A rental firm lends small SMT pick-and-place machines to workshops and schools. Its heads are knocked, twisted by hand and handled by new users, then checked between hires. It needs a replacement single-nozzle placement head that holds a component by vacuum and turns it to angle while the machine's gantry moves and lowers it. A technician must be able to swap it with hand tools, and it needs a place for an asset number.

It bolts to a NEMA 11 face: 28 mm square, four M2.5 screws on a 23 mm square, pilot 22 × 2 mm. The machine supplies a fixed 4 mm air tube, 0.6 bar of vacuum or blow-off, and a 12 to 24 V two-phase driver set to 1.0 A a phase and 200 full steps a turn. Its optical home sensor looks 8 mm from the axis, 39 mm behind the mounting face. Use is indoors, among paper dust and flux.

The maker is a small motion-component firm with machining, winding and assembly. Regular suppliers cover forging, springs, rubber, sheet work, castings, extrusion, mouldings, printing, heat treatment, circuit boards and plating.

| Target | Limit |
|---|---|
| Volume | 3,000 a year |
| Unit cost, tooling aside | €55 |
| Mass without lead | 165 g |
| Length | 140 mm |
| Width along the row of heads | 32 mm |
| Axis to outside, across the row | 25 mm |
| Rotation | endless; 800 rpm within 10 ms |
| Holding torque | 0.06 N·m |
| Heat at full current, windings cold | 4.2 W |
| Payload | 5 g with a suitable nozzle; 0.4 g with the small-chip nozzle supplied |
| Give at the tip | at least 2.5 mm, at most 2.5 N |
| Nozzle change | by hand, at most 15 N; stays in during blow-off |
| Handling loads | 15 N push on the nozzle; 25 N pull and 30 N sideways at its mount |

**Design reasoning**

**1. What sets the size**

The part itself weighs little: 5 g is 0.05 N. The head is sized by speed and by hands. Reaching 800 rpm (84 rad/s) in 10 ms means 8,400 rad/s². With the rotating inertia taken as 1.4 × 10⁻⁶ kg·m², that needs 0.012 N·m. I allow 0.011 N·m more for detent and seal drag. The 30 N side load at the nozzle mount is the hardest on shaft and bearings.

**2. Air through the motor, on one axis**

A motor beside a hollow spindle loses at once: a 28 mm motor clear of the spindle reaches past 28 mm from the axis, and the limit is 25. A solid-shaft motor with an air gland in front would fit, but it would put two seals round the shaft and move the nozzle further from the front bearing. So the air enters behind, through a 4.2 mm bore in the motor shaft. A bought rotary push-in fitting, rated 1,500 rpm, screws into an M5 port. It seals on a 4 mm stem, and its body stays still with the tube.

**3. Direct drive**

A 20 mm gearhead would make the 123.5 mm head 143.5 mm long, and add backlash. The motor has torque to spare without it. I estimate 0.04 N·m running at speed, against 0.023 needed. There is no encoder, because of the cost aim.

**4. The motor**

- Fifty rotor teeth give 4 × 50 = 200 full steps. Eight poles of six teeth stand in an 18 mm stack of electrical steel. Two 7 mm rotor cores sit either side of a 1 mm ring magnet, with a 0.05 mm air gap.
- One rotor sheet serves both cores. Its teeth stand a quarter pitch off the bore's flat, so turning one core over offsets the two by half a tooth. That saves a die.
- Each coil has 30 turns of 0.25 mm wire, about 49 mm a turn. Four in series are 5.9 m, or 2.1 Ω, so two phases at 1 A give 4.2 W.
- The slots are lined with 0.2 mm polyester film. Our moulder's thinnest filled-nylon wall is 0.8 mm, which would cut the needle's way between coils from 2.2 to about 1.2 mm. Moulded nylon end frames carry the end turns, the same piece at both ends.

**5. Keeping a 0.05 mm gap**

Each cap has a 15.99 mm spigot in the honed 16 mm stator bore, and carries its bearing in the same piece. The rotor is ground on its own shaft. The fits may use half of the gap.

The caps are die-cast aluminium A380. Together they hold about 6.5 cm³; in zinc they would add 25 g and take the head to 171 g, over the limit. Milling both pockets from bar for every head works against the cost aim.

Two 8 × 14 × 4 mm bearings stand 25 mm apart. A wave washer preloads them with about 19 N, more than the 15 N push, so changing a nozzle doesn't shift the shaft. A slotted M15 × 0.5 nut in the pilot sets the preload and takes the 25 N pull.

The side load at the holder's mouth acts 29 mm from the front bearing's centre: 30 × 29 = 870 N·mm. Over the hollow shaft's 46 mm³ section modulus, that is 19 MPa. The front bearing takes 30 × 54 / 25 = 65 N, against a static rating of about 390 N.

**6. A nozzle that new users can change**

A screwed nozzle can be left loose by a new user, and a bayonet can break when it is twisted the wrong way. Three 3 mm balls in a turned steel holder catch a groove in the nozzle's shank at any angle. Nine dimples in the groove resist turning, and a nozzle twisted too hard slips to the next one.

Three spring plungers could press the balls, but a cut length of silicone tube does it for less and also covers the holes. It gives about 3.8 N a ball. On the dimples' 21° flanks the balls draw the nozzle home with 3 × 3.8 × tan 21° = 4.4 N. During blow-off 3.7 N remain, against 0.06 MPa × 38.5 mm² = 2.3 N.

The holder sits on the shaft with an O-ring, and one M3 set screw bears on a flat.

**7. A soft, straight touch**

The tip is pressed into a hardened 2.99 mm core that slides 3 mm in a reamed 3 mm bore. Guided over 15 mm, it can stray about 0.015 mm at the tip. The spring's rate is 0.2 N/mm: 1.3 N at rest and 1.9 N pushed in. A 1.5 mm pin through slots in the core limits travel and twist. At rest the spring seats the pin in V-shaped slot ends, which removes the play.

**8. Cable and homing**

The cable cover stands 8 mm proud. On a row side it would make the head 36 mm wide, so it faces across the row. The cable leaves along the shaft, with its outside 20.8 mm from the axis. Left free, it bows out past 25 mm, and the brief names no clip on the machine. The cover therefore carries its own clip: a moulded hood over the lead, which ends 2 mm behind the mounting face. The lead passes the 28 mm face 1 mm clear, and its plug starts 7 mm past the hood. The plug's far end would have to swing out 4 mm to pass the limit. A moulded grommet, shut in under the cover, takes the pull. Four cores are soldered to a small ring board in the rear cap. No wire crosses the rotating joint.

A hardened steel flag on a flat of the shaft passes the home sensor. Its vane spans 4.6 to 10.2 mm from the axis and 38.3 to 40.5 mm behind the mounting face, which covers the sensor's 8 and 39 mm.

**Making**

- Die-cast, then turned, drilled and tapped: both caps.
- Stamped: stator and rotor sheets, interlocked into packs.
- Die-cut: slot liners and the blank asset label.
- Moulded: end frames, cable cover, grommet, nozzle collar, spring seat.
- Turned: shaft, ring nut, holder, nozzle base, core and tip. The core and tip are hardened and ground.
- Other: headed tie screws, coiled spring, laser-cut and bent flag, routed circuit board.
- Bought: bearings, magnet, wave washer, rotary fitting and gasket, balls, silicone tube, O-ring, pins, winding wire, cable and plug, cover and set screws.

**Assembly and service**

1. Press, paint and hone the stator pack. Add liners, end frames and terminal pins; wind it and solder on the board.
2. Press the rear core on the shaft, bond the magnet to it, press the front core on, grind both cores, then press on the bearings.
3. Lay the washer in the rear cap; add stator, rotor and front cap, and tighten four tie screws.
4. Run the ring nut in until the washer is flat, then back a fifth of a turn.
5. Solder the lead; fit cover and label. Bond the flag, let it cure, then screw in the rotary fitting.
6. Fit O-ring, balls and tube to the holder, and clamp it on the shaft.
7. Assemble the nozzle, pressing the guide pin in last, and push it home.

In service, the head comes off with four screws, one plug and one air tube. The holder comes off with one set screw.

**Check against the brief**

| Target | Verdict |
|---|---|
| Volume | Met: the dies and moulds suit 3,000 a year |
| Cost | Not costed, so the €55 is open until parts and labour are priced; die-cast caps, the shared rotor sheet and end frame, the silicone tube and the missing encoder serve it |
| Mass | Met: 146 g of 165 g |
| Length | Met: 123.5 mm of 140 mm |
| Row width | Met: 28.1 mm of 32 mm, over the label |
| Across the row | Met: 22 mm of 25 mm, over the cover; 20.9 mm over the lead and its plug, as the cover's hood holds the lead down |
| Rotation | Endless: met. 800 rpm in 10 ms: to be tested at 12 V, the weakest supply |
| Holding torque | To be tested; estimated at 0.062 N·m hot with the widest gap, so the margin is thin |
| Heat | To be tested: 4.2 W by calculation, with no margin; it rises as the copper warms |
| Payload, supplied nozzle | Met: 0.06 MPa × 0.196 mm² = 0.012 N, three times the weight of 0.4 g; the grip while the gantry accelerates is to be tested |
| Payload, 5 g | To be tested with a 2 mm nozzle, which would hold 0.19 N; the supplied one can't lift it |
| Give | Travel: met, 3 mm against 2.5 mm. Force: to be tested; 1.9 N, or 2.3 N during blow-off, which adds 0.06 MPa × 7 mm² = 0.4 N. That leaves 0.2 N below the limit for friction and the spring's tolerance, which its drawing must set |
| Nozzle change | To be tested; estimated at 8 to 10 N. Blow-off leaves 1.4 N in hand, less what the silicone tube loses with age, so an aged one must be tried too |
| Handling loads | 15 N push: met, as the preload is 19 N and a harder push only moves the shaft 0.1 mm. Shaft stress is low, 19 MPa against a yield of at least 190 MPa; the set screw's grip under the 25 N pull and the air gap under 30 N are to be tested |
| Mounting | Met: 28 mm face, four M2.5 threads on a 23 mm square, 22 × 2 mm pilot |
| Asset number | Met: blank label, 25 × 15.5 mm |
| Dust and flux | To be tested: the bearings are shielded, but the tip's 0.5 mm bore and the core's slide are exposed |

Trade-offs, the first open until the buyer says what angle error is allowed:

- While the tip is pushed in, it can turn about 2° each way; less would need narrower slots in the core.
- A nozzle that slips a dimple is 40° out, and no sensor reports it. A lost motor step shows only when the flag next passes the home sensor.
- The set screw has only about 0.8 diameters of thread.

design.py (build123d, millimetres) builds the pieces and their assembly, and ends with product, the parts list, where each made piece names the folder of its shop programs. Its other words: bodies: what moves as one, the first standing still; joins: how the copies of a body hold; joints: a tree, each at 0 in the pose drawn; holds_by: the pair that keeps a setting, or hand, or load; flexible: thin and springy; stops: copies that meet at the end of a range; followers: pushed along until they touch; springs: their two ends; cables: drawn only; order: each copy with the way it comes from, and how far; show: about six seconds of the product at work; stands: false if it is held, hung or bolted down; mounted: what a wall, door or bench holds; comes_out: pulls right out; bends: pressed aside as the other moves; part_of: the larger machine; in_place: wound, tied or threaded where it sits; yearly: how many are made in a year; spec: the ratings, loads, sizes and flows of such a product; aside: pushed off its place meanwhile; drives: what moves each axis; tools: tool points with their payload; tolerances: datums, sizes and fits that matter, by piece. Part 1 of 2:

FILE: design.py
"""BT128 pick-and-place head: hollow-shaft stepper, rotary air fitting, ball-catch holder and sprung nozzle."""
from math import cos, radians, sin, sqrt, tan

from build123d import *


LEAD = 0.3  # lead-in chamfer
FINE_LEAD = 0.15  # the same on small pieces and fine edges
DRILL_POINT = 118
M2, M2_PITCH, M2_CORE, M2_CLEAR = 2, 0.4, 1.6, 2.4
M25, M25_CORE = 2.5, 2.05
M3, M3_CORE = 3, 2.5

# Motor frame: NEMA 11 flange, four M2.5 on a 23 square round a 22 pilot
FRAME, CORNER_R, HOLE_PITCH = 28, 2, 23
CORNERS = [(x * HOLE_PITCH / 2, y * HOLE_PITCH / 2) for x in (-1, 1) for y in (-1, 1)]
PILOT_D, PILOT_H = 22, 2
MOUNT_THREAD_L, MOUNT_DRILL_L = 3, 3.7
MOAT_IN_D, MOAT_OUT_D, MOAT_DEPTH = 22.7, 25, 0.4  # cast relief round the pilot
FRONT_L, REAR_L = 7, 8
NOTCH_SPAN, NOTCH_DEPTH, NOTCH_R = 16.8, 2.4, 3  # corner recesses for the tie screws' heads
TIE_SCREW_L = 27  # a special length, which leaves the mounting threads free
LABEL_L, LABEL_W, LABEL_R, LABEL_T = 25, 15.5, 1.8, 0.1

# Inside of the caps
STOCK, OUTER_DRAFT, INNER_DRAFT = 0.4, 1, 3
POCKET_APOTHEM, POCKET_R, CAST_R = 12.85, 1, 0.5
POCKET_DEPTH = 4.6
# The spigot centres the cap in the stator's honed bore. Spigot (0.011), bearing seat H6 (0.01) and the
# run-out of the ground rotor (0.005) take half of the air gap at worst.
BOSS_D, SPIGOT_D, SPIGOT_L = 16.7, 15.99, 1
PEG_HOLE_D, PEG_HOLE_DEPTH = 1, 0.5  # the stator's last pegs clock the front cap
CORED_D, CORED_WAIST_D = 13.5, 12.9
NUT_D, NUT_PITCH, NUT_CORE_D = 15, 0.5, 14.5  # M15 x 0.5
NUT_THREAD_DEPTH, NUT_BORE_DEPTH = 2.6, 3.5
REAR_HOLE_D = 9
WINDOW_W, WINDOW_H = 10, 4.2  # lets the board's tongue out

# Stator
SHEET, STATOR_SHEETS = 0.5, 36
STACK_L = SHEET * STATOR_SHEETS
POLES, POLE_TEETH, POLE_W = 8, 6, 2.2
STATOR_BORE, SHOE_BACK, YOKE_APOTHEM, SLOT_MOUTH = 16, 9, 12.55, 0.8
TOOTH_GAP, TOOTH_DEPTH = 0.55, 0.4
POLE_STEP = 360 / POLES
# Interlocks: each sheet's half-sheared pegs are pressed into the pits of the next
PEG_D, PIT_D, PEG_H = 0.91, 0.9, 0.2
STATOR_PEGS = [(x * 12.3, y * 8.6) for x in (-1, 1) for y in (-1, 1)]

# Winding
# Polyester film lines the slots between two moulded end frames, since a liner moulded on them would be 0.8 thick
LINER_PLAY, LINER_T, LINER_BEND_R = 0.05, 0.2, 0.2
LINER_IN = LINER_PLAY + LINER_T
INSULATOR_WALL, RIM_H, RIM_APOTHEM, RIM_R = 0.8, 2.7, 8.75, 1
POST_D, POST_L = 1.2, 2  # a post in each slot's outer corner centres the end frame
POST_RADIUS = (YOKE_APOTHEM - LINER_IN - LINER_PLAY - POST_D / 2) / cos(radians(POLE_STEP / 2))
# Four coils in series make a phase of 2.1 ohm; 2.2 mm stay free between coils for the winding needle
COIL_BUILD, COIL_WIRE, COIL_TURNS = 1.4, 0.25, 30
COIL_FROM, COIL_TO, BRIDGE_W = RIM_APOTHEM + INSULATOR_WALL, YOKE_APOTHEM - INSULATOR_WALL, POLE_W + 2 * LINER_IN
# Each phase is wound in one run over four poles, from terminal pin to terminal pin.
TERMINAL_RADIUS, TERMINAL_TURN = 13.3, 57
PHASES = {"A": dict(terminals=(180 - TERMINAL_TURN, 180 + TERMINAL_TURN), poles=(90, 0, -90, -180), radius=10.7),
          "B": dict(terminals=(TERMINAL_TURN, 360 - TERMINAL_TURN), poles=(45, 135, 225, 315), radius=11.4)}
TERMINAL_D, TERMINAL_L, TERMINAL_HOLE_D = 0.6, 3, 0.65  # the soldered ends stay 0.8 clear of the rear cap
TERMINAL_BOSS_D, TERMINAL_BOSS_H = 2.3, 2
TERMINALS = [Rot(Z=turn) * Pos(TERMINAL_RADIUS, 0) for phase in PHASES.values() for turn in phase["terminals"]]

# Junction board
BOARD_T, BOARD_APOTHEM, BOARD_HOLE_D, BOARD_R = 0.8, 12.35, 17.8, 0.5
TONGUE_W, TONGUE_END = 9, 17.2
PAD_HOLE_D = 0.9
CORE_PAD_RADIUS, CORE_PAD_PITCH, CABLE_CORES = 15.8, 2, 4
CORE_PADS = [(CORE_PAD_RADIUS, (k - (CABLE_CORES - 1) / 2) * CORE_PAD_PITCH) for k in range(CABLE_CORES)]

# Rotor and bearings
ROTOR_TEETH, AIR_GAP, CORE_SHEETS = 50, 0.05, 14  # 4 x 50 full steps of 1.8 degrees
TOOTH_STEP = 360 / ROTOR_TEETH
ROTOR_D, ROTOR_BORE, ROTOR_FLAT = STATOR_BORE - 2 * AIR_GAP, 9.2, 4.2  # the flat, from the axis
TOOTH_LEAD = TOOTH_STEP / 4  # from the flat; the rear core is turned over, which sets the cores half a tooth apart
ROTOR_PEGS, ROTOR_PEG_RADIUS = 4, (ROTOR_BORE / 2 + ROTOR_D / 2 - TOOTH_DEPTH) / 2
MAGNET_D, MAGNET_BORE, MAGNET_T = 15, 9.3, 1
CORE_L = CORE_SHEETS * SHEET
ROTOR_L, BEARING_GAP = 2 * CORE_L + MAGNET_T, 3
BEARING_D, BEARING_W, INNER_RING_D, OUTER_RING_BORE = 14, 4, 10, 12.2  # MR148ZZ
BEARING_BALLS, BEARING_BALL_D, RACE_D, RACE_PLAY, SHIELD_SINK, SHIELD_T = 11, 1.6, 11, 0.01, 0.2, 0.2
# The ring nut is run in until the washer lies flat, and backed off a fifth of a turn. The washer then presses with 19 N,
# so that the rated push of 15 N doesn't move the shaft; a harder knock lays it flat within the end play.
WAVE_D, WAVE_BORE, WAVE_T, WAVES, WAVE_PRELOAD, END_PLAY = 13.8, 11.4, 0.25, 3, NUT_PITCH / 2, 0.1
NUT_L, NUT_NOSE_D, NUT_NOSE_L, NUT_HOLE_D, NUT_RECESS = 3.3, 13.8, 1.3, 9, 0.4
NUT_SLOT_W, NUT_SLOT_DEPTH, NUT_SLOT_SPAN = 1.5, 0.8, 13.4

# Shaft: rear port M5 x 0.8; flats in one line clock the flag, the rotor cores and the holder
SHAFT_D, SHAFT_REAR = 8, 7
SHAFT_FRONT, SHAFT_BORE, SHAFT_END_D = 14, 4.2, 7.99
ROTOR_SEAT_D, SHOULDER_D = 9.22, 9.15  # the cores slip over the front bearing's shoulder onto their ground seat
ROTOR_SEAT_FLAT, ROTOR_SEAT_FLAT_BAND = 4.22, 0.02  # tight in the cores, so that it clocks their teeth without play
SHAFT_COLLAR_D, SHAFT_COLLAR_L = 10.4, 1.5  # the cores are pressed against it
JOURNAL_D = 8.002  # bearing seats 8 j5: 12 um tight at most, which leaves clearance in class MC5 (13 to 20 um) when warm
PORT_D, PORT_PITCH, PORT_DEPTH = 5, 0.8, 10
FLAT_DEPTH, FLAT_L = 0.5, 4
FLAG_SEAT_D, FLAG_SEAT_L, FLAG_FLAT = 6.8, 0.7, 3.05  # the seat stands proud of the flag, so that the gasket bears on the shaft alone

# Home flag, hardened: a knock of 15 N on its end takes half of its yield
FLAG_T, FLAG_REACH, FLAG_VANE_FROM, FLAG_VANE_H, FLAG_BEND_R = 0.5, 10.2, 4.6, 2.2, 0.75
FLAG_RING_D, FLAG_VANE_OFFSET = 8.4, 0.2
FLAG_PLAY, FLAG_ARM_W, FLAG_TAPER_FROM = 0.05, 1.1, 5

# Cable cover, measured from the seam between stack and rear cap
COVER_BACK, COVER_FRONT, COVER_W, COVER_CORNER = -7.8, 5.6, 22, 1
COVER_FOOT_H, COVER_EAVE_H, COVER_H, COVER_TOP_W = 1, 5, 8, 16
COVER_WALL, COVER_DRAFT, COVER_FOOT_W = 1.2, 1, 19.8
COVER_CHANNEL_W, COVER_ROOM_FROM, COVER_ROOM_H, COVER_ROOM_CORNER = 9.6, 1.4, 6.9, 1.3
COVER_RIDGE_W, COVER_LEDGE_TO = 11.6, 0.2
COVER_SCREW_AT, COVER_SCREW_PITCH = 3.7, 16
COVER_SCREW_L, COVER_THREAD_L = 8, 5.5
OUTLET_D, OUTLET_L, OUTLET_H, OUTLET_PITCH = 7.4, 2.2, 3.9, 8
CABLE_D, CORE_D = 5.8, 1
# The grommet is moulded on the last 6.2 mm of the jacket, and the cover screws its block down 0.2 tight. A tug of 30 N
# loads that bond with 0.3 MPa, and the block, which bears on the wall all round the arch, with 1.8 MPa.
ARCH_W, GROMMET_WAIST, GROMMET_BLOCK_W, GROMMET_BLOCK_H, GROMMET_BLOCK_L = 6.6, 6.8, 9, 7.1, 2.8
HOOD_W, HOOD_H, HOOD_TO = 10.4, 7.8, 23  # keeps the lead from bowing out past 25 from the axis; ends 2 behind the mounting face
PLUG_D, PLUG_L, PLUG_MOUTH_D, PLUG_MOUTH_L, PLUG_PIN_D, PLUG_PIN_PITCH, PLUG_KEY = 6, 8, 4.8, 3.5, 0.7, 2, 0.8

# Holder, measured from its rear face
HOLDER_GAP = 0.7  # clear of the pilot
HOLDER_D, HOLDER_HUB_L = 13.5, 8.8
HOLDER_STEP_D, HOLDER_STEP_TO = 12, 11.6
HOLDER_NECK_D, HOLDER_L = 10.4, 22.8
SET_SCREW_AT, SET_SCREW_L, SET_SCREW_SINK_D = 4, 3, 3.8  # the hub's wall has room for 0.8 d of thread, which the tight screw loads with 60 MPa
BALLS, BALL_D, BALL_AT = 3, 3, 17.5
BALL_RADIUS, BALL_HOLE_D, BALL_LIP_D, BALL_LIP_RADIUS = 4.5, 3.02, 2.8, 3.7  # reamed holes
SOCKET_D = 7
ORING_CORD, GLAND_D, GLAND_FROM, GLAND_W = 1, 9.6, 7.2, 1.4
# The sleeve is a plain cut tube of 70 Shore A, stretched by a quarter onto the neck; the balls raise its swells. It presses
# each ball with 3.8 N (3.2 N with 0.6 bar of blow-off under it), and the neck with 1.8 bar.
SLEEVE_FREE_BORE, SLEEVE_FREE_WALL, SLEEVE_FREE_L = 8, 0.8, 12.5
SLEEVE_WALL, SLEEVE_L = 0.7, HOLDER_L - HOLDER_STEP_TO
SWELL_R, SWELL_H, SWELL_BLEND = 3.5, 0.75, 3
SLEEVE_BITE = 0.2

# Nozzle, 31 long, measured from the shoulder that meets the holder
BASE_D, BASE_L = 10, 4.5
SHANK_D, SHANK_L, SHANK_RAMP_L = 6.98, 7.5, 1.6
# A ring groove catches the balls however the nozzle is turned, and dimples in it stop it slipping round. The balls bear on the rear flanks and draw it home with
# 4.4 N; at 0.6 bar of blow-off 3.7 N are left against 2.3 N. Balls and shank carry PFPE grease: 8 to 10 N push it in or pull it out.
DIMPLES, DIMPLE_D, DIMPLE_LEAD, DIMPLE_TILT = 9, 2.85, 0.2, 10  # the drill leans rearward, which eases those flanks to the ramp's 21 degrees
GROOVE_D, GROOVE_AT, GROOVE_REAR_FLANK, GROOVE_FRONT_FLANK = 5.9, 4.8, 20, 35
NOSE_D, NOSE_L, GUIDE_D = 8.05, 4.8, 3  # a knurl stands up from the nose and bites into the collar
PIN_D, PIN_AT, PIN_TURN, PIN_SINK_D = 1.5, 1.8, -70, 1.8
PIN_L, PIN_HOLE_D = 8, 1.48  # through both walls of the core
FLANGE_D, FLANGE_T = 16, 1.5
HUB_D, HUB_FLATS, COLLAR_L, HUB_CHAMFER, HUB_DRAFT = 11.8, 10.4, 6, 1, 1
COLLAR_BORE, COLLAR_HOLE_D = 8, 4.4
TRAVEL = 3
# The ground core is guided over 15 mm of reamed bore: the tip can stray 0.02. The pin runs free in the slots of both walls,
# and the spring seats it in their right-angled V ends, so that the tip carries its part without backlash.
TUBE_D, TUBE_L, SLOT_W, SLOT_R = 2.99, 23, 1.6, 0.5
TUBE_BORE, AIRWAY_D, AIRWAY_L = 1.7, 2.2, 15  # the airway leaves four times the tip's bore beside the pin
SPRING_D, SPRING_WIRE, SPRING_COILS, SPRING_L = 3.9, 0.3, 9, 7.8
SPRING_FREE_L, SPRING_POCKET = 14.5, 1.3  # 1.3 N at rest against 0.42 N of vacuum on the core, 1.9 N pushed in
SEAT_D, SEAT_RIM_L, SEAT_L, SEAT_NOSE_D = 4.2, 0.7, 1.6, 2.8
SEAT_BORE = 2.15
TIP_D, TIP_BUTT_L, TIP_END_D, TIP_END_L, TIP_L = 2.5, 0.7, 0.9, 1, 6.1
TIP_SHANK_D, TIP_SHANK_L = 1.71, 3.5  # pressed into the core up to the neck's shoulder, with 580 MPa of hoop stress
TIP_NECK_D, TIP_NECK_L = 2.1, SEAT_L + 0.05  # it carries the spring seat
TIP_BORE, TIP_BORE_L, TIP_THROAT_D = 0.5, 3.5, 1

# Rotary fitting, M5 to 4 mm tube, measured rearward from the shoulder of its stem
GASKET_D, GASKET_T = 7.8, 0.5
GASKET_FREE_T = 0.6
STEM_COLLAR_D, HEX_FLATS, HEX_FROM, HEX_TO, HEX_CHAMFER = 7.4, 8, 0.8, 6.2, 0.6
HOUSING_LIP_D, HOUSING_FROM, HOUSING_D, HOUSING_RIM_FROM = 9.2, 6.6, 10.8, 8
BODY_D, BODY_FROM, BODY_STEP, BODY_STEP_L, BODY_NECK_D, BODY_TO = 12, 9.8, 19.2, 0.6, 10.4, 31.2
BODY_EDGE_R, RELEASE_D, RELEASE_FROM, RELEASE_TO = 0.5, 9.8, 31.8, 33.3
STEM_THREAD_L, STEM_BORE, STEM_D, STEM_SHOULDER_D, STEM_TO = 4.7, 2.5, 4, 5, 16.5
SWIVEL_D, SWIVEL_W, SWIVEL_FROM, SWIVEL_PITCH, SWIVEL_BEARINGS, HOUSING_HOLE_D = 8, 3, 7.6, 3.5, 2, 6.6
HOUSING_PLUG_D, HOUSING_TO, ROTARY_SEAL_L, SEAL_RAMP, SEAL_SQUEEZE = 9.6, 17, 2.2, 0.6, 0.15
HOSE_D, HOSE_STOP, HOSE_STOP_D, CARTRIDGE_D, CARTRIDGE_FROM = 4, 18.5, 3, 8, 23.5
HOSE_SEAL_L, GRIP_T, GRIP_RAKE, GRIP_CLAWS, RELEASE_STEM_D, BARB_L = 2, 0.2, 1, 6, 5.6, 1.5
GUIDE_FROM, GUIDE_WALL, FITTING_PLAY = CARTRIDGE_FROM + HOSE_SEAL_L + GRIP_T, 0.3, 0.05

# Pan-head screws ISO 7045 M2 and set screw ISO 4026 M3
HEAD_D, HEAD_H, HEAD_R, CROSS_L, CROSS_W, CROSS_DEPTH = 4, 1.6, 0.9, 2.1, 0.5, 0.9
KEY_FLATS, KEY_DEPTH = 1.5, 1.2

# Stations along the shaft, from the mounting face toward the tip
STACK_FRONT = -FRONT_L
STACK_REAR = STACK_FRONT - STACK_L
STACK_MID = (STACK_FRONT + STACK_REAR) / 2
MOTOR_REAR = STACK_REAR - REAR_L
ROTOR_REAR, ROTOR_FRONT = STACK_MID - ROTOR_L / 2, STACK_MID + ROTOR_L / 2
BEARING_STATIONS = (ROTOR_FRONT + BEARING_GAP, ROTOR_REAR - BEARING_GAP - BEARING_W)
NUT_STATION = BEARING_STATIONS[0] + BEARING_W
WAVE_STATION = BEARING_STATIONS[1] - END_PLAY - WAVE_T
REAR_SEAT_DEPTH = STACK_REAR - WAVE_STATION
BOARD_STATION = STACK_REAR - RIM_H - BOARD_T
FLAG_SHOULDER = MOTOR_REAR - SHAFT_REAR
SHAFT_TAIL = FLAG_SHOULDER - FLAG_SEAT_L
FITTING_STATION = SHAFT_TAIL - GASKET_T
HOLDER_STATION = PILOT_H + HOLDER_GAP
NOZZLE_STATION = HOLDER_STATION + HOLDER_L
SPRING_STATION = NOZZLE_STATION + BASE_L + NOSE_L - SPRING_POCKET
SEAT_STATION = SPRING_STATION + SPRING_L
TIP_STATION = SEAT_STATION + SEAT_L
TOOL_STATION = TIP_STATION + TIP_L
SHAFT_SEAT_L = SHAFT_FRONT - HOLDER_STATION
CORE_STATION = TIP_STATION - TIP_NECK_L - TUBE_L
SLOT_FROM = NOZZLE_STATION + PIN_AT - CORE_STATION
SLOT_POINT, SLOT_END = PIN_D / 2 * sqrt(2), TRAVEL + (PIN_D - SLOT_W) / 2  # from the seated pin: the V's point, and the centre of the round end
POINT_SLOPE = 1 / tan(radians(DRILL_POINT / 2))
RAMP_SLOPE, FLANK_SLOPE = tan(radians(90 - DRILL_POINT / 2 - DIMPLE_TILT)), tan(radians(GROOVE_REAR_FLANK))
SHANK_END_D = SHANK_D - 2 * SHANK_RAMP_L * RAMP_SLOPE
CREST_AT = (SHANK_L * RAMP_SLOPE + GROOVE_AT * FLANK_SLOPE + (SHANK_END_D - GROOVE_D) / 2) / (RAMP_SLOPE + FLANK_SLOPE)  # where the ramp meets the groove's rear flank
CREST_D = GROOVE_D + 2 * (CREST_AT - GROOVE_AT) * FLANK_SLOPE
GROOVE_LIP_AT = GROOVE_AT - (SHANK_D - GROOVE_D) / 2 / tan(radians(GROOVE_FRONT_FLANK))
DIMPLE_DEPTH = BALL_D / 2 / sin(radians(DRILL_POINT / 2)) + DIMPLE_LEAD * POINT_SLOPE  # from the seated ball's centre
DIMPLE_POINTS = [place * Pos(Z=BALL_AT - HOLDER_L) * Rot(Y=90 + DIMPLE_TILT) * Pos(-DIMPLE_LEAD, 0, -DIMPLE_DEPTH) for place in PolarLocations(BALL_RADIUS, DIMPLES, -PIN_TURN)]
BALL_LIFT = SHANK_D / 2 + BALL_D / 2 - BALL_RADIUS
BALL_DROP = BALL_RADIUS - BALL_LIP_RADIUS - sqrt(BALL_D ** 2 - BALL_LIP_D ** 2) / 2
BALL_TURNS = [k * 360 / BALLS for k in range(BALLS)]

HEAD = Location(Plane((0, 0, FRAME / 2), x_dir=(0, 1, 0), z_dir=(1, 0, 0)))
SPINDLE_TURN, FLAG_TURN, HEX_TURN = 147, 180, 30


def half_section(*points):
    """The sketch of (radius, z) corners that a round piece is revolved from."""
    with BuildSketch(Plane.XZ) as section:
        Polygon(*points, align=None)
    return section.sketch


def ring_section(outer_d, bore, z0, z1):
    return half_section((bore / 2, z0), (outer_d / 2, z0), (outer_d / 2, z1), (bore / 2, z1))


def both_sides(*points):
    return [*points, *((-x, y) for x, y in reversed(points))]


def drafted(sketch, depth, angle):
    """The sketch extruded by depth, with sides that lean in by angle."""
    plane = Plane(sketch.faces()[0])
    with BuildPart() as block:
        extrude(sketch, depth)
        draft(block.faces().filter_by(plane, reverse=True), plane, angle if depth > 0 else -angle)
    return block.part


def radial(z, turn=0, radius=0):
    """The plane that faces outward from the axis at height z; its x runs along the axis."""
    out = Vector(cos(radians(turn)), sin(radians(turn)), 0)
    return Plane(out * radius + Vector(0, 0, z), x_dir=(0, 0, 1), z_dir=out)


def slot_wall(inset, mouth):
    """Corners of the winding slot on +x, moved in by inset: shoe, pole, yoke, and back along the next pole."""
    half = radians(POLE_STEP / 2)
    shoe, yoke, flank = SHOE_BACK + inset, YOKE_APOTHEM - inset, POLE_W / 2 + inset
    on_pole = [(shoe, shoe * tan(half) - mouth / 2 / cos(half)), (shoe, flank), (yoke, flank)]
    side = [(u * cos(half) + v * sin(half), v * cos(half) - u * sin(half)) for u, v in on_pole]
    return [*side, (yoke / cos(half), 0), *((x, -y) for x, y in reversed(side))]


def slot_outline():
    """The winding slot with its mouth, which opens into the bore."""
    inside = STATOR_BORE / 2 - SLOT_MOUTH
    return [(inside, -SLOT_MOUTH / 2), *slot_wall(0, SLOT_MOUTH), (inside, SLOT_MOUTH / 2)]


def stator_gap_turns():
    return [pole * POLE_STEP + (k + 1 - POLE_TEETH / 2) * TOOTH_STEP for pole in range(POLES) for k in range(POLE_TEETH - 1)]


def octagon_with_bays(apothem):
    """The winding's octagon, with four of its corners drawn out round the terminal pins."""
    x, y = TERMINAL_RADIUS * cos(radians(TERMINAL_TURN)), TERMINAL_RADIUS * sin(radians(TERMINAL_TURN))
    with BuildSketch() as outline:
        RegularPolygon(apothem, POLES, major_radius=False, rotation=POLE_STEP / 2)
        RectangleRounded(2 * (x + apothem - y), 2 * apothem, apothem - y)
    return outline.sketch


def rotor_gap_turns():
    return [TOOTH_LEAD + k * TOOTH_STEP for k in range(ROTOR_TEETH)]


def rotor_pegs():
    return [(peg.position.X, peg.position.Y) for peg in PolarLocations(ROTOR_PEG_RADIUS, ROTOR_PEGS, 180 / ROTOR_PEGS)]


def d_hole(d, flat, turn=0):
    """A round hole with one flat, which lies that far from the axis."""
    with BuildSketch() as hole:
        Circle(d / 2)
        with Locations(Rot(Z=turn) * Pos(flat, 0)):
            Rectangle(d, d, align=(Align.MIN, Align.CENTER), mode=Mode.SUBTRACT)
    return hole.sketch


def interlocked(outline, pegs):
    """A sheet of that outline with a peg above and a pit below at each place."""
    with BuildPart() as sheet:
        extrude(outline, SHEET)
        with BuildSketch(Plane.XY.offset(SHEET)), Locations(*pegs):
            Circle(PEG_D / 2)
        extrude(amount=PEG_H)
        with BuildSketch(), Locations(*pegs):
            Circle(PIT_D / 2)
        extrude(amount=PEG_H, mode=Mode.SUBTRACT)
    return sheet.part


# ---------------------------------------------------------------- motor
def cap_shell(length):
    """What both die castings share: the square cup and its bearing boss. z = 0 meets the stack."""
    boss_end = -SPIGOT_L - STOCK
    with BuildPart() as shell:
        with BuildSketch(Plane.XY.offset(-STOCK), mode=Mode.PRIVATE) as outside:
            RectangleRounded(FRAME, FRAME, CORNER_R)
        add(drafted(outside.sketch, length + STOCK, OUTER_DRAFT))
        with BuildSketch(Plane.XY.offset(-STOCK), mode=Mode.PRIVATE) as room:
            add(octagon_with_bays(POCKET_APOTHEM))
            fillet(room.vertices().filter_by_position(Axis.Y, -BOSS_D / 2 - POCKET_R, BOSS_D / 2 + POCKET_R), POCKET_R)
        add(drafted(room.sketch, POCKET_DEPTH + STOCK, INNER_DRAFT), mode=Mode.SUBTRACT)
        root = BOSS_D / 2 + (POCKET_DEPTH - boss_end) * tan(radians(INNER_DRAFT))
        revolve(half_section((0, boss_end), (BOSS_D / 2, boss_end), (root, POCKET_DEPTH), (0, POCKET_DEPTH)), Axis.Z)
        fillet(shell.edges().filter_by(Plane.XY).filter_by_position(Axis.Z, POCKET_DEPTH - LEAD, POCKET_DEPTH + LEAD), CAST_R)
    return shell.part


def joint_face_cut():
    """What the lathe takes off a cap's stack side: joint face, spigot and their lead-ins."""
    under = -SPIGOT_L - 2 * STOCK
    return half_section((0, under), (FRAME, under), (FRAME, 0), (SPIGOT_D / 2, 0), (SPIGOT_D / 2, LEAD - SPIGOT_L), (SPIGOT_D / 2 - LEAD, -SPIGOT_L),
                        (BEARING_D / 2 + LEAD, -SPIGOT_L), (BEARING_D / 2, LEAD - SPIGOT_L), (0, LEAD - SPIGOT_L))


def front_casting():
    face, top, floor, under = FRONT_L + STOCK, FRONT_L + PILOT_H, FRONT_L - MOAT_DEPTH, -SPIGOT_L - STOCK
    with BuildPart() as casting:
        add(cap_shell(face))
        chamfer(casting.faces().sort_by(Axis.Z)[-1].edges(), STOCK + LEAD)
        with BuildSketch(Plane.XY.offset(face), mode=Mode.PRIVATE) as moat:
            Circle(MOAT_OUT_D / 2)
        add(drafted(moat.sketch, floor - face, INNER_DRAFT), mode=Mode.SUBTRACT)
        with BuildSketch(Plane.XY.offset(floor), mode=Mode.PRIVATE) as pilot:
            Circle(MOAT_IN_D / 2)
        add(drafted(pilot.sketch, top - floor, INNER_DRAFT))
        revolve(half_section((0, under), (CORED_D / 2, under), (CORED_WAIST_D / 2, top - NUT_BORE_DEPTH), (CORED_D / 2, top), (0, top)), Axis.Z, mode=Mode.SUBTRACT)
    return casting.part


def make_front_cap():
    top = FRONT_L + PILOT_H
    with BuildPart() as cap:
        add(front_casting())
        revolve(joint_face_cut(), Axis.Z, mode=Mode.SUBTRACT)
        revolve(half_section((PILOT_D / 2, FRONT_L), (FRAME, FRONT_L), (FRAME, top), (PILOT_D / 2 - LEAD, top), (PILOT_D / 2, top - LEAD)), Axis.Z, mode=Mode.SUBTRACT)
        with Locations((0, 0, top)):
            CounterBoreHole(BEARING_D / 2, NUT_CORE_D / 2, NUT_BORE_DEPTH)
            CounterSinkHole(NUT_D / 2, NUT_D / 2 + LEAD, NUT_THREAD_DEPTH, 90)
        with Locations((0, 0, FRONT_L)), GridLocations(HOLE_PITCH, HOLE_PITCH, 2, 2):
            CounterBoreHole(M2 / 2, M25_CORE / 2, MOUNT_DRILL_L)
            CounterSinkHole(M25 / 2, M25 / 2 + FINE_LEAD, MOUNT_THREAD_L, 90)
        with BuildSketch(), Locations(*STATOR_PEGS):
            Circle(PEG_HOLE_D / 2)
        extrude(amount=PEG_HOLE_DEPTH, mode=Mode.SUBTRACT)
    return cap.part


def board_window():
    """The gap in the rear cap's wall that the board's tongue passes."""
    with BuildPart() as window:
        with BuildSketch(Plane.XY.offset(-STOCK), mode=Mode.PRIVATE) as gap, Locations((FRAME / 2, 0)):
            Rectangle(WINDOW_W / 2, WINDOW_W)
        add(drafted(gap.sketch, WINDOW_H + STOCK, INNER_DRAFT))
    return window.part


def rear_casting():
    under, floor = -SPIGOT_L - STOCK, REAR_SEAT_DEPTH - STOCK
    with BuildPart() as casting:
        add(cap_shell(REAR_L))
        add(board_window(), mode=Mode.SUBTRACT)
        with BuildSketch(Plane.XY.offset(REAR_L), mode=Mode.PRIVATE) as notches, GridLocations(NOTCH_SPAN + FRAME / 2, NOTCH_SPAN + FRAME / 2, 2, 2):
            RectangleRounded(FRAME / 2, FRAME / 2, NOTCH_R)
        add([drafted(notch, -NOTCH_DEPTH, INNER_DRAFT) for notch in notches.sketch.faces()], mode=Mode.SUBTRACT)
        fillet(casting.faces().sort_by(Axis.Z)[-1].edges(), LEAD)
        revolve(half_section((0, under), (CORED_D / 2, under), (CORED_WAIST_D / 2, floor), (REAR_HOLE_D / 2 - STOCK, floor),
                             (REAR_HOLE_D / 2 - STOCK - FINE_LEAD, REAR_L), (0, REAR_L)), Axis.Z, mode=Mode.SUBTRACT)
        fillet(casting.edges().filter_by(GeomType.CIRCLE).sort_by_distance((CORED_WAIST_D / 2, 0, floor))[0], CAST_R)
    return casting.part


def make_rear_cap():
    with BuildPart() as cap:
        add(rear_casting())
        revolve(joint_face_cut(), Axis.Z, mode=Mode.SUBTRACT)
        with Locations(-Plane.XY):
            CounterBoreHole(REAR_HOLE_D / 2, BEARING_D / 2, REAR_SEAT_DEPTH)
        with GridLocations(HOLE_PITCH, HOLE_PITCH, 2, 2):
            Hole(M2_CLEAR / 2)
        with BuildSketch(radial(COVER_SCREW_AT, 0, FRAME / 2)), GridLocations(0, COVER_SCREW_PITCH, 1, 2):
            Circle(M2 / 2)
        extrude(amount=-COVER_THREAD_L, mode=Mode.SUBTRACT)
    return cap.part


def make_stator_lamination():
    with BuildSketch() as outline:
        RectangleRounded(FRAME, FRAME, CORNER_R)
        with GridLocations(HOLE_PITCH, HOLE_PITCH, 2, 2):
            Circle(M2_CLEAR / 2, mode=Mode.SUBTRACT)
        Circle(STATOR_BORE / 2, mode=Mode.SUBTRACT)
        with PolarLocations(0, POLES, POLE_STEP / 2):
            Polygon(*slot_outline(), align=None, mode=Mode.SUBTRACT)
        with Locations(*[Rot(Z=turn) * Pos(STATOR_BORE / 2, 0) for turn in stator_gap_turns()]):
            SlotOverall(2 * TOOTH_DEPTH, TOOTH_GAP, mode=Mode.SUBTRACT)
    return interlocked(outline.sketch, STATOR_PEGS)


def make_rotor_lamination():
    with BuildSketch() as outline:
        Circle(ROTOR_D / 2)
        add(d_hole(ROTOR_BORE, ROTOR_FLAT), mode=Mode.SUBTRACT)
        with Locations(*[Rot(Z=turn) * Pos(ROTOR_D / 2, 0) for turn in rotor_gap_turns()]):
            SlotOverall(2 * TOOTH_DEPTH, TOOTH_GAP, mode=Mode.SUBTRACT)
    return interlocked(outline.sketch, rotor_pegs())


def liner_line():
    """The liner's outer face, from one lip of the slot's mouth round to the other."""
    with BuildLine() as line:
        FilletPolyline(*slot_wall(LINER_PLAY, SLOT_MOUTH), radius=LINER_BEND_R + LINER_T)
    return line.wire()


def make_slot_liner():
    """Folded into the slot on +x."""
    with BuildPart() as liner:
        with BuildSketch():
            with BuildLine():
                offset(liner_line(), LINER_T, side=Side.LEFT)
            make_face()
        extrude(amount=STACK_L / 2, both=True)
    return liner.part


def make_slot_insulator():
    """An end frame: two rims keep the end turns on the bridges, which cover the poles' ends and shut the liners in."""
    with BuildPart() as insulator:
        with BuildSketch() as rims:
            RegularPolygon(YOKE_APOTHEM, POLES, major_radius=False, rotation=POLE_STEP / 2)
            fillet(rims.vertices(), RIM_R)
            for apothem, mode in ((COIL_TO, Mode.SUBTRACT), (COIL_FROM, Mode.ADD), (RIM_APOTHEM, Mode.SUBTRACT)):
                RegularPolygon(apothem, POLES, major_radius=False, rotation=POLE_STEP / 2, mode=mode)
            with PolarLocations(COIL_FROM, POLES, POLE_STEP / 2):  # ways for the needle
                Rectangle(3 * INSULATOR_WALL, SLOT_MOUTH, mode=Mode.SUBTRACT)
        extrude(amount=RIM_H)
        with BuildSketch(), PolarLocations((COIL_FROM + COIL_TO) / 2, POLES):
            Rectangle(COIL_TO - COIL_FROM, BRIDGE_W)
        extrude(amount=INSULATOR_WALL)
        with BuildSketch(Plane.XY.offset(-POST_L)), PolarLocations(POST_RADIUS, POLES, POLE_STEP / 2):
            Circle(POST_D / 2)
        extrude(amount=POST_L + INSULATOR_WALL)
        chamfer(insulator.edges().group_by(Axis.Z)[0], FINE_LEAD)
        with BuildSketch(), Locations(*TERMINALS):
            Circle(TERMINAL_BOSS_D / 2)
        extrude(amount=TERMINAL_BOSS_H)
        with BuildSketch(Plane.XY.offset(TERMINAL_BOSS_H)), Locations(*TERMINALS):  # gaps in the rim for the leads
            Rectangle(2 * TERMINAL_BOSS_D, TERMINAL_BOSS_D)
        extrude(amount=RIM_H, mode=Mode.SUBTRACT)
        with BuildSketch(Plane.XY.offset(INSULATOR_WALL)), Locations(*TERMINALS):
            Circle(TERMINAL_HOLE_D / 2)
        extrude(amount=TERMINAL_BOSS_H, mode=Mode.SUBTRACT)
    return insulator.part


def make_coil():
    """Wound round the pole on +x."""
    length = STACK_L + 2 * INSULATOR_WALL
    with BuildPart() as coil:
        with BuildSketch(radial(0, 0, COIL_FROM)):
            RectangleRounded(length + 2 * COIL_BUILD, BRIDGE_W + 2 * COIL_BUILD, COIL_BUILD)
            Rectangle(length, BRIDGE_W, mode=Mode.SUBTRACT)
        extrude(amount=COIL_TO - COIL_FROM)
    return coil.part


def make_terminal_pin():
    with BuildPart() as pin:
        Cylinder(TERMINAL_D / 2, TERMINAL_L, align=(Align.CENTER, Align.CENTER, Align.MIN))
        chamfer(pin.edges().filter_by(GeomType.CIRCLE), FINE_LEAD)
    return pin.part


def board_outline():
    """A ring round the bearing boss that reaches the four terminal pins, with a tongue for the cable."""
    with BuildSketch() as outline:
        add(octagon_with_bays(BOARD_APOTHEM))
        Rectangle(TONGUE_END, TONGUE_W, align=(Align.MIN, Align.CENTER))
        fillet(outline.vertices().filter_by_position(Axis.Y, -TONGUE_W / 2, TONGUE_W / 2), BOARD_R)
        Circle(BOARD_HOLE_D / 2, mode=Mode.SUBTRACT)
    return outline.sketch


def make_junction_board():
    with BuildPart() as board:
        extrude(board_outline(), BOARD_T)
        with Locations(*TERMINALS, *CORE_PADS):
            Hole(PAD_HOLE_D / 2)
    return board.part


def shaft_flats():
    """Each flat's distance from the axis, and the stations between which it runs."""
    screw = HOLDER_STATION + SET_SCREW_AT
    return {"flag": (FLAG_FLAT, SHAFT_TAIL, FLAG_SHOULDER), "rotor": (ROTOR_SEAT_FLAT, ROTOR_REAR, BEARING_STATIONS[0]),
            "set screw": (SHAFT_D / 2 - FLAT_DEPTH, screw - FLAT_L / 2, screw + FLAT_L / 2)}


def make_shaft():
    """z = 0 lies in the mounting face. Both ends are eased, so that the bearings grip only at their seats."""
    end, journal, shoulder, collar, seat, bore = SHAFT_END_D / 2, JOURNAL_D / 2, SHOULDER_D / 2, SHAFT_COLLAR_D / 2, ROTOR_SEAT_D / 2, SHAFT_BORE / 2
    front_seat, rear_seat = BEARING_STATIONS
    with BuildPart() as shaft:
        revolve(half_section(
            (bore, SHAFT_TAIL), (FLAG_SEAT_D / 2, SHAFT_TAIL), (FLAG_SEAT_D / 2, FLAG_SHOULDER), (end - FINE_LEAD, FLAG_SHOULDER), (end, FLAG_SHOULDER + FINE_LEAD),
            (end, rear_seat), (journal, rear_seat), (journal, rear_seat + BEARING_W), (shoulder, rear_seat + BEARING_W),
            (shoulder, ROTOR_REAR - SHAFT_COLLAR_L), (collar, ROTOR_REAR - SHAFT_COLLAR_L), (collar, ROTOR_REAR), (seat, ROTOR_REAR), (seat, ROTOR_FRONT),
            (shoulder, ROTOR_FRONT + LEAD), (shoulder, front_seat - LEAD), (shoulder - FINE_LEAD, front_seat), (journal, front_seat), (journal, NUT_STATION),
            (end, NUT_STATION), (end, SHAFT_FRONT - LEAD), (end - LEAD, SHAFT_FRONT), (bore + LEAD, SHAFT_FRONT), (bore, SHAFT_FRONT - LEAD)), Axis.Z)
        with BuildSketch(Plane.XY.offset(SHAFT_TAIL)):
            Circle(PORT_D / 2)
        extrude(amount=PORT_DEPTH, mode=Mode.SUBTRACT)
        for flat, start, stop in shaft_flats().values():
            with BuildSketch(radial(start, 0, flat)):
                Rectangle(stop - start, SHAFT_D, align=(Align.MIN, Align.CENTER))
            extrude(amount=SHAFT_D, mode=Mode.SUBTRACT)
    return shaft.part


def make_ring_magnet():
    with BuildPart() as magnet:
        revolve(ring_section(MAGNET_D, MAGNET_BORE, 0, MAGNET_T), Axis.Z)
    return magnet.part


def make_bearing_inner_ring():
    with BuildPart() as ring:
        revolve(ring_section(INNER_RING_D, SHAFT_D, 0, BEARING_W), Axis.Z)
        chamfer(ring.edges().filter_by(GeomType.CIRCLE).group_by(SortBy.RADIUS)[0], FINE_LEAD)
        with Locations((0, 0, BEARING_W / 2)):
            Torus(RACE_D / 2, BEARING_BALL_D / 2 + RACE_PLAY, mode=Mode.SUBTRACT)
    return ring.part


def make_bearing_outer_ring():
    with BuildPart() as ring:
        revolve(ring_section(BEARING_D, OUTER_RING_BORE, 0, BEARING_W), Axis.Z)
        chamfer(ring.edges().filter_by(GeomType.CIRCLE).group_by(SortBy.RADIUS)[-1], FINE_LEAD)
        with Locations((0, 0, BEARING_W / 2)), PolarLocations(RACE_D / 2, BEARING_BALLS):
            Sphere(BEARING_BALL_D / 2, rotation=(0, 0, 180))
        for z in (SHIELD_SINK, BEARING_W - SHIELD_SINK - SHIELD_T):
            revolve(ring_section(OUTER_RING_BORE, INNER_RING_D + 2 * SHIELD_T, z, z + SHIELD_T), Axis.Z)
    return ring.part


def make_wave_washer():
    rise = END_PLAY + WAVE_PRELOAD
    with BuildPart() as wave:
        for phase in range(0, 361, 30):
            with BuildSketch(Plane.XZ.rotated((0, 0, phase / WAVES))), Locations((WAVE_BORE / 2, rise * (1 - cos(radians(phase))) / 2)):
                Rectangle((WAVE_D - WAVE_BORE) / 2, WAVE_T, align=Align.MIN)
        loft()
    with BuildPart() as washer, PolarLocations(0, WAVES):
        add(wave.part)
    return washer.part


def make_ring_nut():
    """Its nose bears on the front bearing's outer ring only."""
    with BuildPart() as nut:
        revolve(half_section(
            (OUTER_RING_BORE / 2, 0), (NUT_NOSE_D / 2, 0), (NUT_NOSE_D / 2, NUT_NOSE_L), (NUT_D / 2 - LEAD, NUT_NOSE_L), (NUT_D / 2, NUT_NOSE_L + LEAD),
            (NUT_D / 2, NUT_L), (NUT_HOLE_D / 2, NUT_L), (NUT_HOLE_D / 2, NUT_RECESS), (OUTER_RING_BORE / 2, NUT_RECESS)), Axis.Z)
        with BuildSketch(Plane.XY.offset(NUT_L)):
            SlotOverall(NUT_SLOT_SPAN, NUT_SLOT_W)
        extrude(amount=-NUT_SLOT_DEPTH, mode=Mode.SUBTRACT)
    return nut.part


def cover_room():
    """The hollow of the cable cover: a room behind the outlets, into which run a channel over the board's tongue and a recess under the ledges."""
    room_w, inside = COVER_FOOT_W - 2 * COVER_WALL, COVER_ROOM_FROM + COVER_WALL
    with BuildPart() as room:
        for start, end, width, height, corner in ((COVER_ROOM_FROM, COVER_FRONT - COVER_WALL, room_w, COVER_ROOM_H, COVER_ROOM_CORNER),
                                                  (COVER_BACK + COVER_WALL, inside, COVER_CHANNEL_W, COVER_ROOM_H, 0),
                                                  (HEAD_D / 2 + LEAD - COVER_SCREW_AT, inside, room_w, COVER_EAVE_H - COVER_WALL, 0)):
            with BuildPart() as pocket:
                with BuildSketch(), Locations((start, 0)):
                    Rectangle(end - start, width, align=(Align.MIN, Align.CENTER))
                extrude(amount=height, taper=COVER_DRAFT)
                if corner:  # under the roof's slopes
                    chamfer(pocket.faces().sort_by(Axis.Z)[-1].edges().filter_by(Axis.X), corner)
                fillet(pocket.edges().filter_by_position(Axis.Z, LEAD, COVER_H), COVER_WALL / 3)
    return room.part


def outlet_arch(width, start, end):
    """An arch over the cable, open toward the motor's side."""
    with BuildPart() as arch:
        with BuildSketch(Plane.YZ.offset(start)), Locations((0, OUTLET_H)):
            Circle(width / 2)
            Rectangle(width, OUTLET_H, align=(Align.CENTER, Align.MAX))
        extrude(amount=end - start)
    return arch.part


def cover_arch():
    return Pos(Y=OUTLET_PITCH / 2) * outlet_arch(ARCH_W, COVER_FRONT - 1.5 * COVER_WALL, COVER_FRONT + LEAD)


def lead_hood():
    """The cover's clip for the lead, open toward the motor's side. Two arms carry it past the grommet's collar."""
    start, eave, slope = COVER_FRONT - COVER_WALL / 2, HOOD_H - COVER_CORNER, tan(radians(COVER_DRAFT))
    side = HOOD_W / 2 - eave * slope
    with BuildPart() as hood:
        with BuildSketch(Plane.YZ.offset(start)):
            Polygon(*both_sides((HOOD_W / 2, 0), (side, eave), (side - COVER_CORNER, HOOD_H)), align=None)
        extrude(amount=HOOD_TO - start)
        with BuildSketch(Plane.YZ.offset(start)):
            Polygon(*both_sides((ARCH_W / 2, 0), (ARCH_W / 2 - COVER_ROOM_H * slope, COVER_ROOM_H)), align=None)
        extrude(amount=HOOD_TO, mode=Mode.SUBTRACT)
        with Locations((start, 0)):  # room for the collar
            Box(COVER_FRONT + OUTLET_L + LEAD - start, OUTLET_D + LEAD, COVER_W, align=(Align.MIN, Align.CENTER, Align.CENTER), mode=Mode.SUBTRACT)
    return hood.part


def make_cable_grommet():
    """Its block, shut in between cover and motor, takes the cable's pull, twist and bending; its collar takes the push."""
    wall = COVER_FRONT - COVER_WALL
    with BuildPart() as grommet:
        with BuildSketch(Plane.YZ.offset(COVER_FRONT)), Locations((0, OUTLET_H)):
            Circle(OUTLET_D / 2)
        extrude(amount=OUTLET_L)
        fillet(grommet.edges().sort_by(Axis.X)[-1], LEAD)
        add(outlet_arch(GROMMET_WAIST, wall, COVER_FRONT))
        with Locations((wall, 0)):
            Box(GROMMET_BLOCK_L, GROMMET_BLOCK_W, GROMMET_BLOCK_H, align=(Align.MAX, Align.CENTER, Align.MIN))
        chamfer(grommet.edges().filter_by(Axis.X).filter_by_position(Axis.X, 0, wall).group_by(Axis.Z)[-1], COVER_ROOM_CORNER)
        with Locations(Plane((0, 0, OUTLET_H), z_dir=(1, 0, 0))):
            Cylinder(CABLE_D / 2, COVER_W, mode=Mode.SUBTRACT)
    return grommet.part


def make_cable_cover():
    """x runs along the shaft, z out from the motor's side. One outlet is blind; the other lifts off the cable's grommet."""
    length, from_back = COVER_FRONT - COVER_BACK, (Align.MIN, Align.CENTER)
    outlet_face = Plane.YZ.offset(COVER_FRONT + OUTLET_L)
    with BuildPart() as cover:
        with BuildSketch(Plane.XY.offset(COVER_FOOT_H)) as plan, Locations((COVER_BACK, 0)):
            Rectangle(length, COVER_W, align=from_back)
            chamfer(plan.vertices(), COVER_CORNER)
        extrude(amount=COVER_H - COVER_FOOT_H, taper=COVER_DRAFT)
        with BuildSketch(Plane.YZ):  # the roof's slopes
            Polygon(*both_sides((COVER_W / 2 + COVER_H, 0), (COVER_W / 2, COVER_EAVE_H), (COVER_TOP_W / 2, COVER_H)), align=None)
        extrude(amount=length, both=True, mode=Mode.INTERSECT)
        with BuildSketch(Plane.XY.offset(COVER_H), mode=Mode.PRIVATE) as ledges, Locations((COVER_LEDGE_TO - length / 2, 0)), GridLocations(0, COVER_RIDGE_W + length, 1, 2):  # ledges for the screws
            RectangleRounded(length, length, COVER_CORNER)
        add([drafted(ledge, COVER_EAVE_H - COVER_H, COVER_DRAFT) for ledge in ledges.sketch.faces()], mode=Mode.SUBTRACT)
        with BuildSketch(), Locations((COVER_BACK, 0)):
            Rectangle(length, COVER_FOOT_W, align=from_back)
        extrude(amount=COVER_FOOT_H)
        with BuildSketch(outlet_face), Locations((-OUTLET_PITCH / 2, OUTLET_H)):
            Circle(OUTLET_D / 2)
        extrude(amount=-OUTLET_L - COVER_WALL / 2)
        fillet(cover.edges().group_by(Axis.X)[-1], LEAD)
        add(Pos(Y=OUTLET_PITCH / 2) * lead_hood())
        add(cover_room(), mode=Mode.SUBTRACT)
        add(cover_arch(), mode=Mode.SUBTRACT)
        with Locations((-COVER_SCREW_AT, 0)), GridLocations(0, COVER_SCREW_PITCH, 1, 2):
            Hole(M2_CLEAR / 2)
    return cover.part


def make_cable_plug():
    with BuildPart() as plug:
        Cylinder(PLUG_D / 2, PLUG_L, align=(Align.CENTER, Align.CENTER, Align.MIN))
        chamfer(plug.edges().filter_by(GeomType.CIRCLE), (PLUG_D - CABLE_D) / 2)
        with BuildSketch(Plane.XY.offset(PLUG_L)):
            Circle(PLUG_MOUTH_D / 2)
            with GridLocations(PLUG_PIN_PITCH, PLUG_PIN_PITCH, 2, 2):
                Circle(PLUG_PIN_D / 2, mode=Mode.SUBTRACT)
            with Locations((PLUG_MOUTH_D / 2, 0)):
                Rectangle(PLUG_KEY, PLUG_KEY, mode=Mode.SUBTRACT)
        extrude(amount=-PLUG_MOUTH_L, mode=Mode.SUBTRACT)
    return plug.part


def make_label():
    with BuildPart() as label:
        with BuildSketch():
            RectangleRounded(LABEL_L, LABEL_W, LABEL_R)
        extrude(amount=LABEL_T)
    return label.part


def pan_screw(length):
    with BuildPart() as screw:
        revolve(half_section((0, -length), (M2 / 2 - FINE_LEAD, -length), (M2 / 2, FINE_LEAD - length), (M2 / 2, 0), (HEAD_D / 2, 0), (HEAD_D / 2, HEAD_H), (0, HEAD_H)), Axis.Z)
        fillet(screw.edges().filter_by(GeomType.CIRCLE).sort_by(Axis.Z)[-1], HEAD_R)
        with BuildSketch(Plane.XY.offset(HEAD_H)):
            Rectangle(CROSS_L, CROSS_W)
            Rectangle(CROSS_W, CROSS_L)
        extrude(amount=-CROSS_DEPTH, mode=Mode.SUBTRACT)
    return screw.part


def make_tie_screw():
    return pan_screw(TIE_SCREW_L)


def make_cover_screw():
    return pan_screw(COVER_SCREW_L)


def make_home_flag():
    """A ring on the shaft's flat, with a tapered arm whose edge is bent up as a vane."""
    bend = FLAG_BEND_R + FLAG_T
    root, ring = bend - FLAG_VANE_OFFSET, FLAG_RING_D / 2
    with BuildPart() as flag:
        with BuildSketch():
            Circle(ring)
            Polygon((0, root), (FLAG_REACH, root), (FLAG_REACH, root + FLAG_ARM_W), (FLAG_TAPER_FROM, ring), (0, ring), align=None)
            add(d_hole(FLAG_SEAT_D + 2 * FLAG_PLAY, FLAG_FLAT + FLAG_PLAY, SPINDLE_TURN - FLAG_TURN), mode=Mode.SUBTRACT)
        extrude(amount=FLAG_T)
        with BuildSketch(Plane((FLAG_VANE_FROM, -FLAG_VANE_OFFSET, 0), x_dir=(0, 1, 0), z_dir=(1, 0, 0))):
            with Locations((bend, bend)):
                Circle(bend)
                Circle(FLAG_BEND_R, mode=Mode.SUBTRACT)
            Rectangle(bend, bend, align=Align.MIN, mode=Mode.INTERSECT)
            with Locations((0, bend)):
                Rectangle(FLAG_T, FLAG_VANE_H - bend, align=Align.MIN)
        extrude(amount=FLAG_REACH - FLAG_VANE_FROM)
    return flag.part


# ---------------------------------------------------------------- holder
def make_holder():
    hub, step, neck, seat, socket = HOLDER_D / 2, HOLDER_STEP_D / 2, HOLDER_NECK_D / 2, SHAFT_D / 2, SOCKET_D / 2
    with BuildPart() as ball_hole:  # the lip that the reamer leaves keeps the ball from falling inward
        cone_top = BALL_LIP_RADIUS + (BALL_HOLE_D - BALL_LIP_D) / 2 * POINT_SLOPE
        revolve(half_section((0, 0), (BALL_LIP_D / 2, 0), (BALL_LIP_D / 2, BALL_LIP_RADIUS), (BALL_HOLE_D / 2, cone_top), (BALL_HOLE_D / 2, hub), (0, hub)), Axis.Z)
    with BuildPart() as holder:
        revolve(half_section(
            (seat + LEAD, 0), (hub - LEAD, 0), (hub, LEAD), (hub, HOLDER_HUB_L - LEAD), (hub - LEAD, HOLDER_HUB_L), (step, HOLDER_HUB_L),
            (step, HOLDER_STEP_TO), (neck, HOLDER_STEP_TO), (neck, HOLDER_L - LEAD), (neck - LEAD, HOLDER_L),
            (socket + LEAD, HOLDER_L), (socket, HOLDER_L - LEAD), (socket, SHAFT_SEAT_L), (seat, SHAFT_SEAT_L), (seat, LEAD)), Axis.Z)
        revolve(ring_section(GLAND_D, SOCKET_D, GLAND_FROM, GLAND_FROM + GLAND_W), Axis.Z, mode=Mode.SUBTRACT)
        with Locations(radial(SET_SCREW_AT, 0, hub)):
            CounterSinkHole(M3 / 2, SET_SCREW_SINK_D / 2, hub, 90)
        with Locations(*[radial(BALL_AT, turn) for turn in BALL_TURNS]):
            add(ball_hole.part, mode=Mode.SUBTRACT)
    return holder.part


def make_set_screw():
    with BuildPart() as screw:
        Cylinder(M3 / 2, SET_SCREW_L, align=(Align.CENTER, Align.CENTER, Align.MAX))
        chamfer(screw.edges().filter_by(GeomType.CIRCLE), LEAD)
        with BuildSketch():
            RegularPolygon(KEY_FLATS / 2, 6, major_radius=False)
        extrude(amount=-KEY_DEPTH, mode=Mode.SUBTRACT)
    return screw.part


def make_o_ring():
    with BuildPart() as ring:
        Torus((SHAFT_D + ORING_CORD) / 2, ORING_CORD / 2)
    return ring.part


def make_ball():
    with BuildPart() as ball:
        Sphere(BALL_D / 2)
    return ball.part


def make_sleeve():
    """The clear tube that is the three balls' spring, as it sits stretched."""
    outside, at = HOLDER_NECK_D / 2 + SLEEVE_WALL, BALL_AT - HOLDER_STEP_TO
    centre = outside + SWELL_H - SWELL_R
    with BuildPart() as sleeve:
        Cylinder(outside, SLEEVE_L, rotation=(0, 0, 180), align=(Align.CENTER, Align.CENTER, Align.MIN))
        with Locations((0, 0, at)), PolarLocations(centre, BALLS):
            Sphere(SWELL_R, rotation=(0, 0, 180))
        fillet(sleeve.faces().filter_by(GeomType.SPHERE).edges(), SWELL_BLEND)
        Cylinder(HOLDER_NECK_D / 2 - SLEEVE_BITE, 2 * SLEEVE_L, rotation=(0, 0, 180), mode=Mode.SUBTRACT)
        with Locations((0, 0, at)), PolarLocations(centre, BALLS):
            Sphere(BALL_RADIUS + BALL_D / 2 - SLEEVE_BITE - centre, rotation=(0, 0, 180), mode=Mode.SUBTRACT)
    return sleeve.part

# ---------------------------------------------------------------- nozzle
def make_nozzle_base():
    shank, base, nose, guide, end = SHANK_D / 2, BASE_D / 2, NOSE_D / 2, GUIDE_D / 2, BASE_L + NOSE_L
    floor = end - SPRING_POCKET
    with BuildPart() as dimple:  # a drill's point
        revolve(half_section((0, 0), (DIMPLE_D / 2, DIMPLE_D / 2 * POINT_SLOPE), (DIMPLE_D / 2, DIMPLE_D), (0, DIMPLE_D)), Axis.Z)
    with BuildPart() as body:
        revolve(half_section(
            (guide, -SHANK_L), (SHANK_END_D / 2, -SHANK_L), (CREST_D / 2, -CREST_AT), (GROOVE_D / 2, -GROOVE_AT), (shank, -GROOVE_LIP_AT),
            (shank, 0), (base - FINE_LEAD, 0), (base, FINE_LEAD),
            (base, BASE_L), (nose, BASE_L), (nose, end - LEAD), (nose - LEAD, end), (COLLAR_HOLE_D / 2, end), (COLLAR_HOLE_D / 2, floor),
            (guide + FINE_LEAD, floor), (guide, floor - FINE_LEAD)), Axis.Z)
        with Locations(*DIMPLE_POINTS):
            add(dimple.part, mode=Mode.SUBTRACT)
        with Locations(radial(PIN_AT, 0, base), radial(PIN_AT, 180, base)):
            CounterSinkHole(PIN_HOLE_D / 2, PIN_SINK_D / 2, base, 90)
    return body.part


def hub_side(across):
    """The drafted, chamfered side of the collar's hub."""
    top = across / 2 - (COLLAR_L - FLANGE_T - HUB_CHAMFER) * tan(radians(HUB_DRAFT))
    return (across / 2, FLANGE_T), (top, COLLAR_L - HUB_CHAMFER), (top - HUB_CHAMFER, COLLAR_L)


def make_collar():
    with BuildPart() as collar:
        revolve(half_section((0, FLANGE_T), *hub_side(HUB_D), (0, COLLAR_L)), Axis.Z)
        with BuildSketch(Plane.XZ):  # the two flats
            Polygon(*both_sides(*hub_side(HUB_FLATS)), align=None)
        extrude(amount=HUB_D, both=True, mode=Mode.INTERSECT)
        with BuildSketch():
            Circle(FLANGE_D / 2)
        extrude(amount=FLANGE_T)
        with Locations(-Plane.XY):
            CounterSinkHole(COLLAR_BORE / 2, COLLAR_BORE / 2 + LEAD, NOSE_L, 90)
        Hole(COLLAR_HOLE_D / 2)
    return collar.part


def make_nozzle_core():
    """The guide pin crosses both slots, whose ends are the stops."""
    side = SLOT_W / 2
    with BuildPart() as core:
        revolve(ring_section(TUBE_D, TUBE_BORE, 0, TUBE_L), Axis.Z)
        chamfer(core.faces().sort_by(Axis.Z)[0].outer_wire().edges(), FINE_LEAD)
        revolve(half_section((0, 0), (AIRWAY_D / 2, 0), (AIRWAY_D / 2, AIRWAY_L), (0, AIRWAY_L + AIRWAY_D / 2 * POINT_SLOPE)), Axis.Z, mode=Mode.SUBTRACT)
        with BuildSketch(radial(SLOT_FROM)) as slot:
            Polygon((-SLOT_POINT, 0), (side - SLOT_POINT, -side), (SLOT_END, -side), (SLOT_END, side), (side - SLOT_POINT, side), align=None)
            fillet(slot.vertices().sort_by(Axis.X)[:3], SLOT_R)
            with Locations((SLOT_END, 0)):
                Circle(side)
        extrude(amount=TUBE_D, both=True, mode=Mode.SUBTRACT)
    return core.part


def make_guide_pin():
    with BuildPart() as pin:
        Cylinder(PIN_D / 2, PIN_L, align=(Align.CENTER, Align.CENTER, Align.MIN))
        chamfer(pin.edges().filter_by(GeomType.CIRCLE), FINE_LEAD)
    return pin.part


def make_spring():
    with BuildPart() as spring:
        revolve(ring_section(SPRING_D, SPRING_D - 2 * SPRING_WIRE, 0, SPRING_L), Axis.Z)
    return spring.part


def make_spring_seat():
    with BuildPart() as seat:
        revolve(half_section((SEAT_BORE / 2, 0), (SEAT_D / 2, 0), (SEAT_D / 2, SEAT_RIM_L), (SEAT_NOSE_D / 2, SEAT_L), (SEAT_BORE / 2, SEAT_L)), Axis.Z)
    return seat.part


def make_tip():
    shank, neck, throat, bore = TIP_SHANK_D / 2, TIP_NECK_D / 2, TIP_THROAT_D / 2, TIP_BORE / 2
    rear, waist = -TIP_NECK_L - TIP_SHANK_L, TIP_L - TIP_BORE_L
    with BuildPart() as tip:
        revolve(half_section(
            (throat, rear), (shank - FINE_LEAD, rear), (shank, rear + LEAD), (shank, -TIP_NECK_L), (neck, -TIP_NECK_L), (neck, 0), (TIP_D / 2, 0), (TIP_D / 2, TIP_BUTT_L),
            (TIP_END_D / 2, TIP_L - TIP_END_L), (TIP_END_D / 2, TIP_L), (bore, TIP_L), (bore, waist), (throat, waist - (throat - bore) * POINT_SLOPE)), Axis.Z)
    return tip.part


# ---------------------------------------------------------------- rotary fitting
def make_gasket():
    with BuildPart() as gasket:
        revolve(ring_section(GASKET_D, PORT_D, (GASKET_T - GASKET_FREE_T) / 2, (GASKET_T + GASKET_FREE_T) / 2), Axis.Z)
    return gasket.part
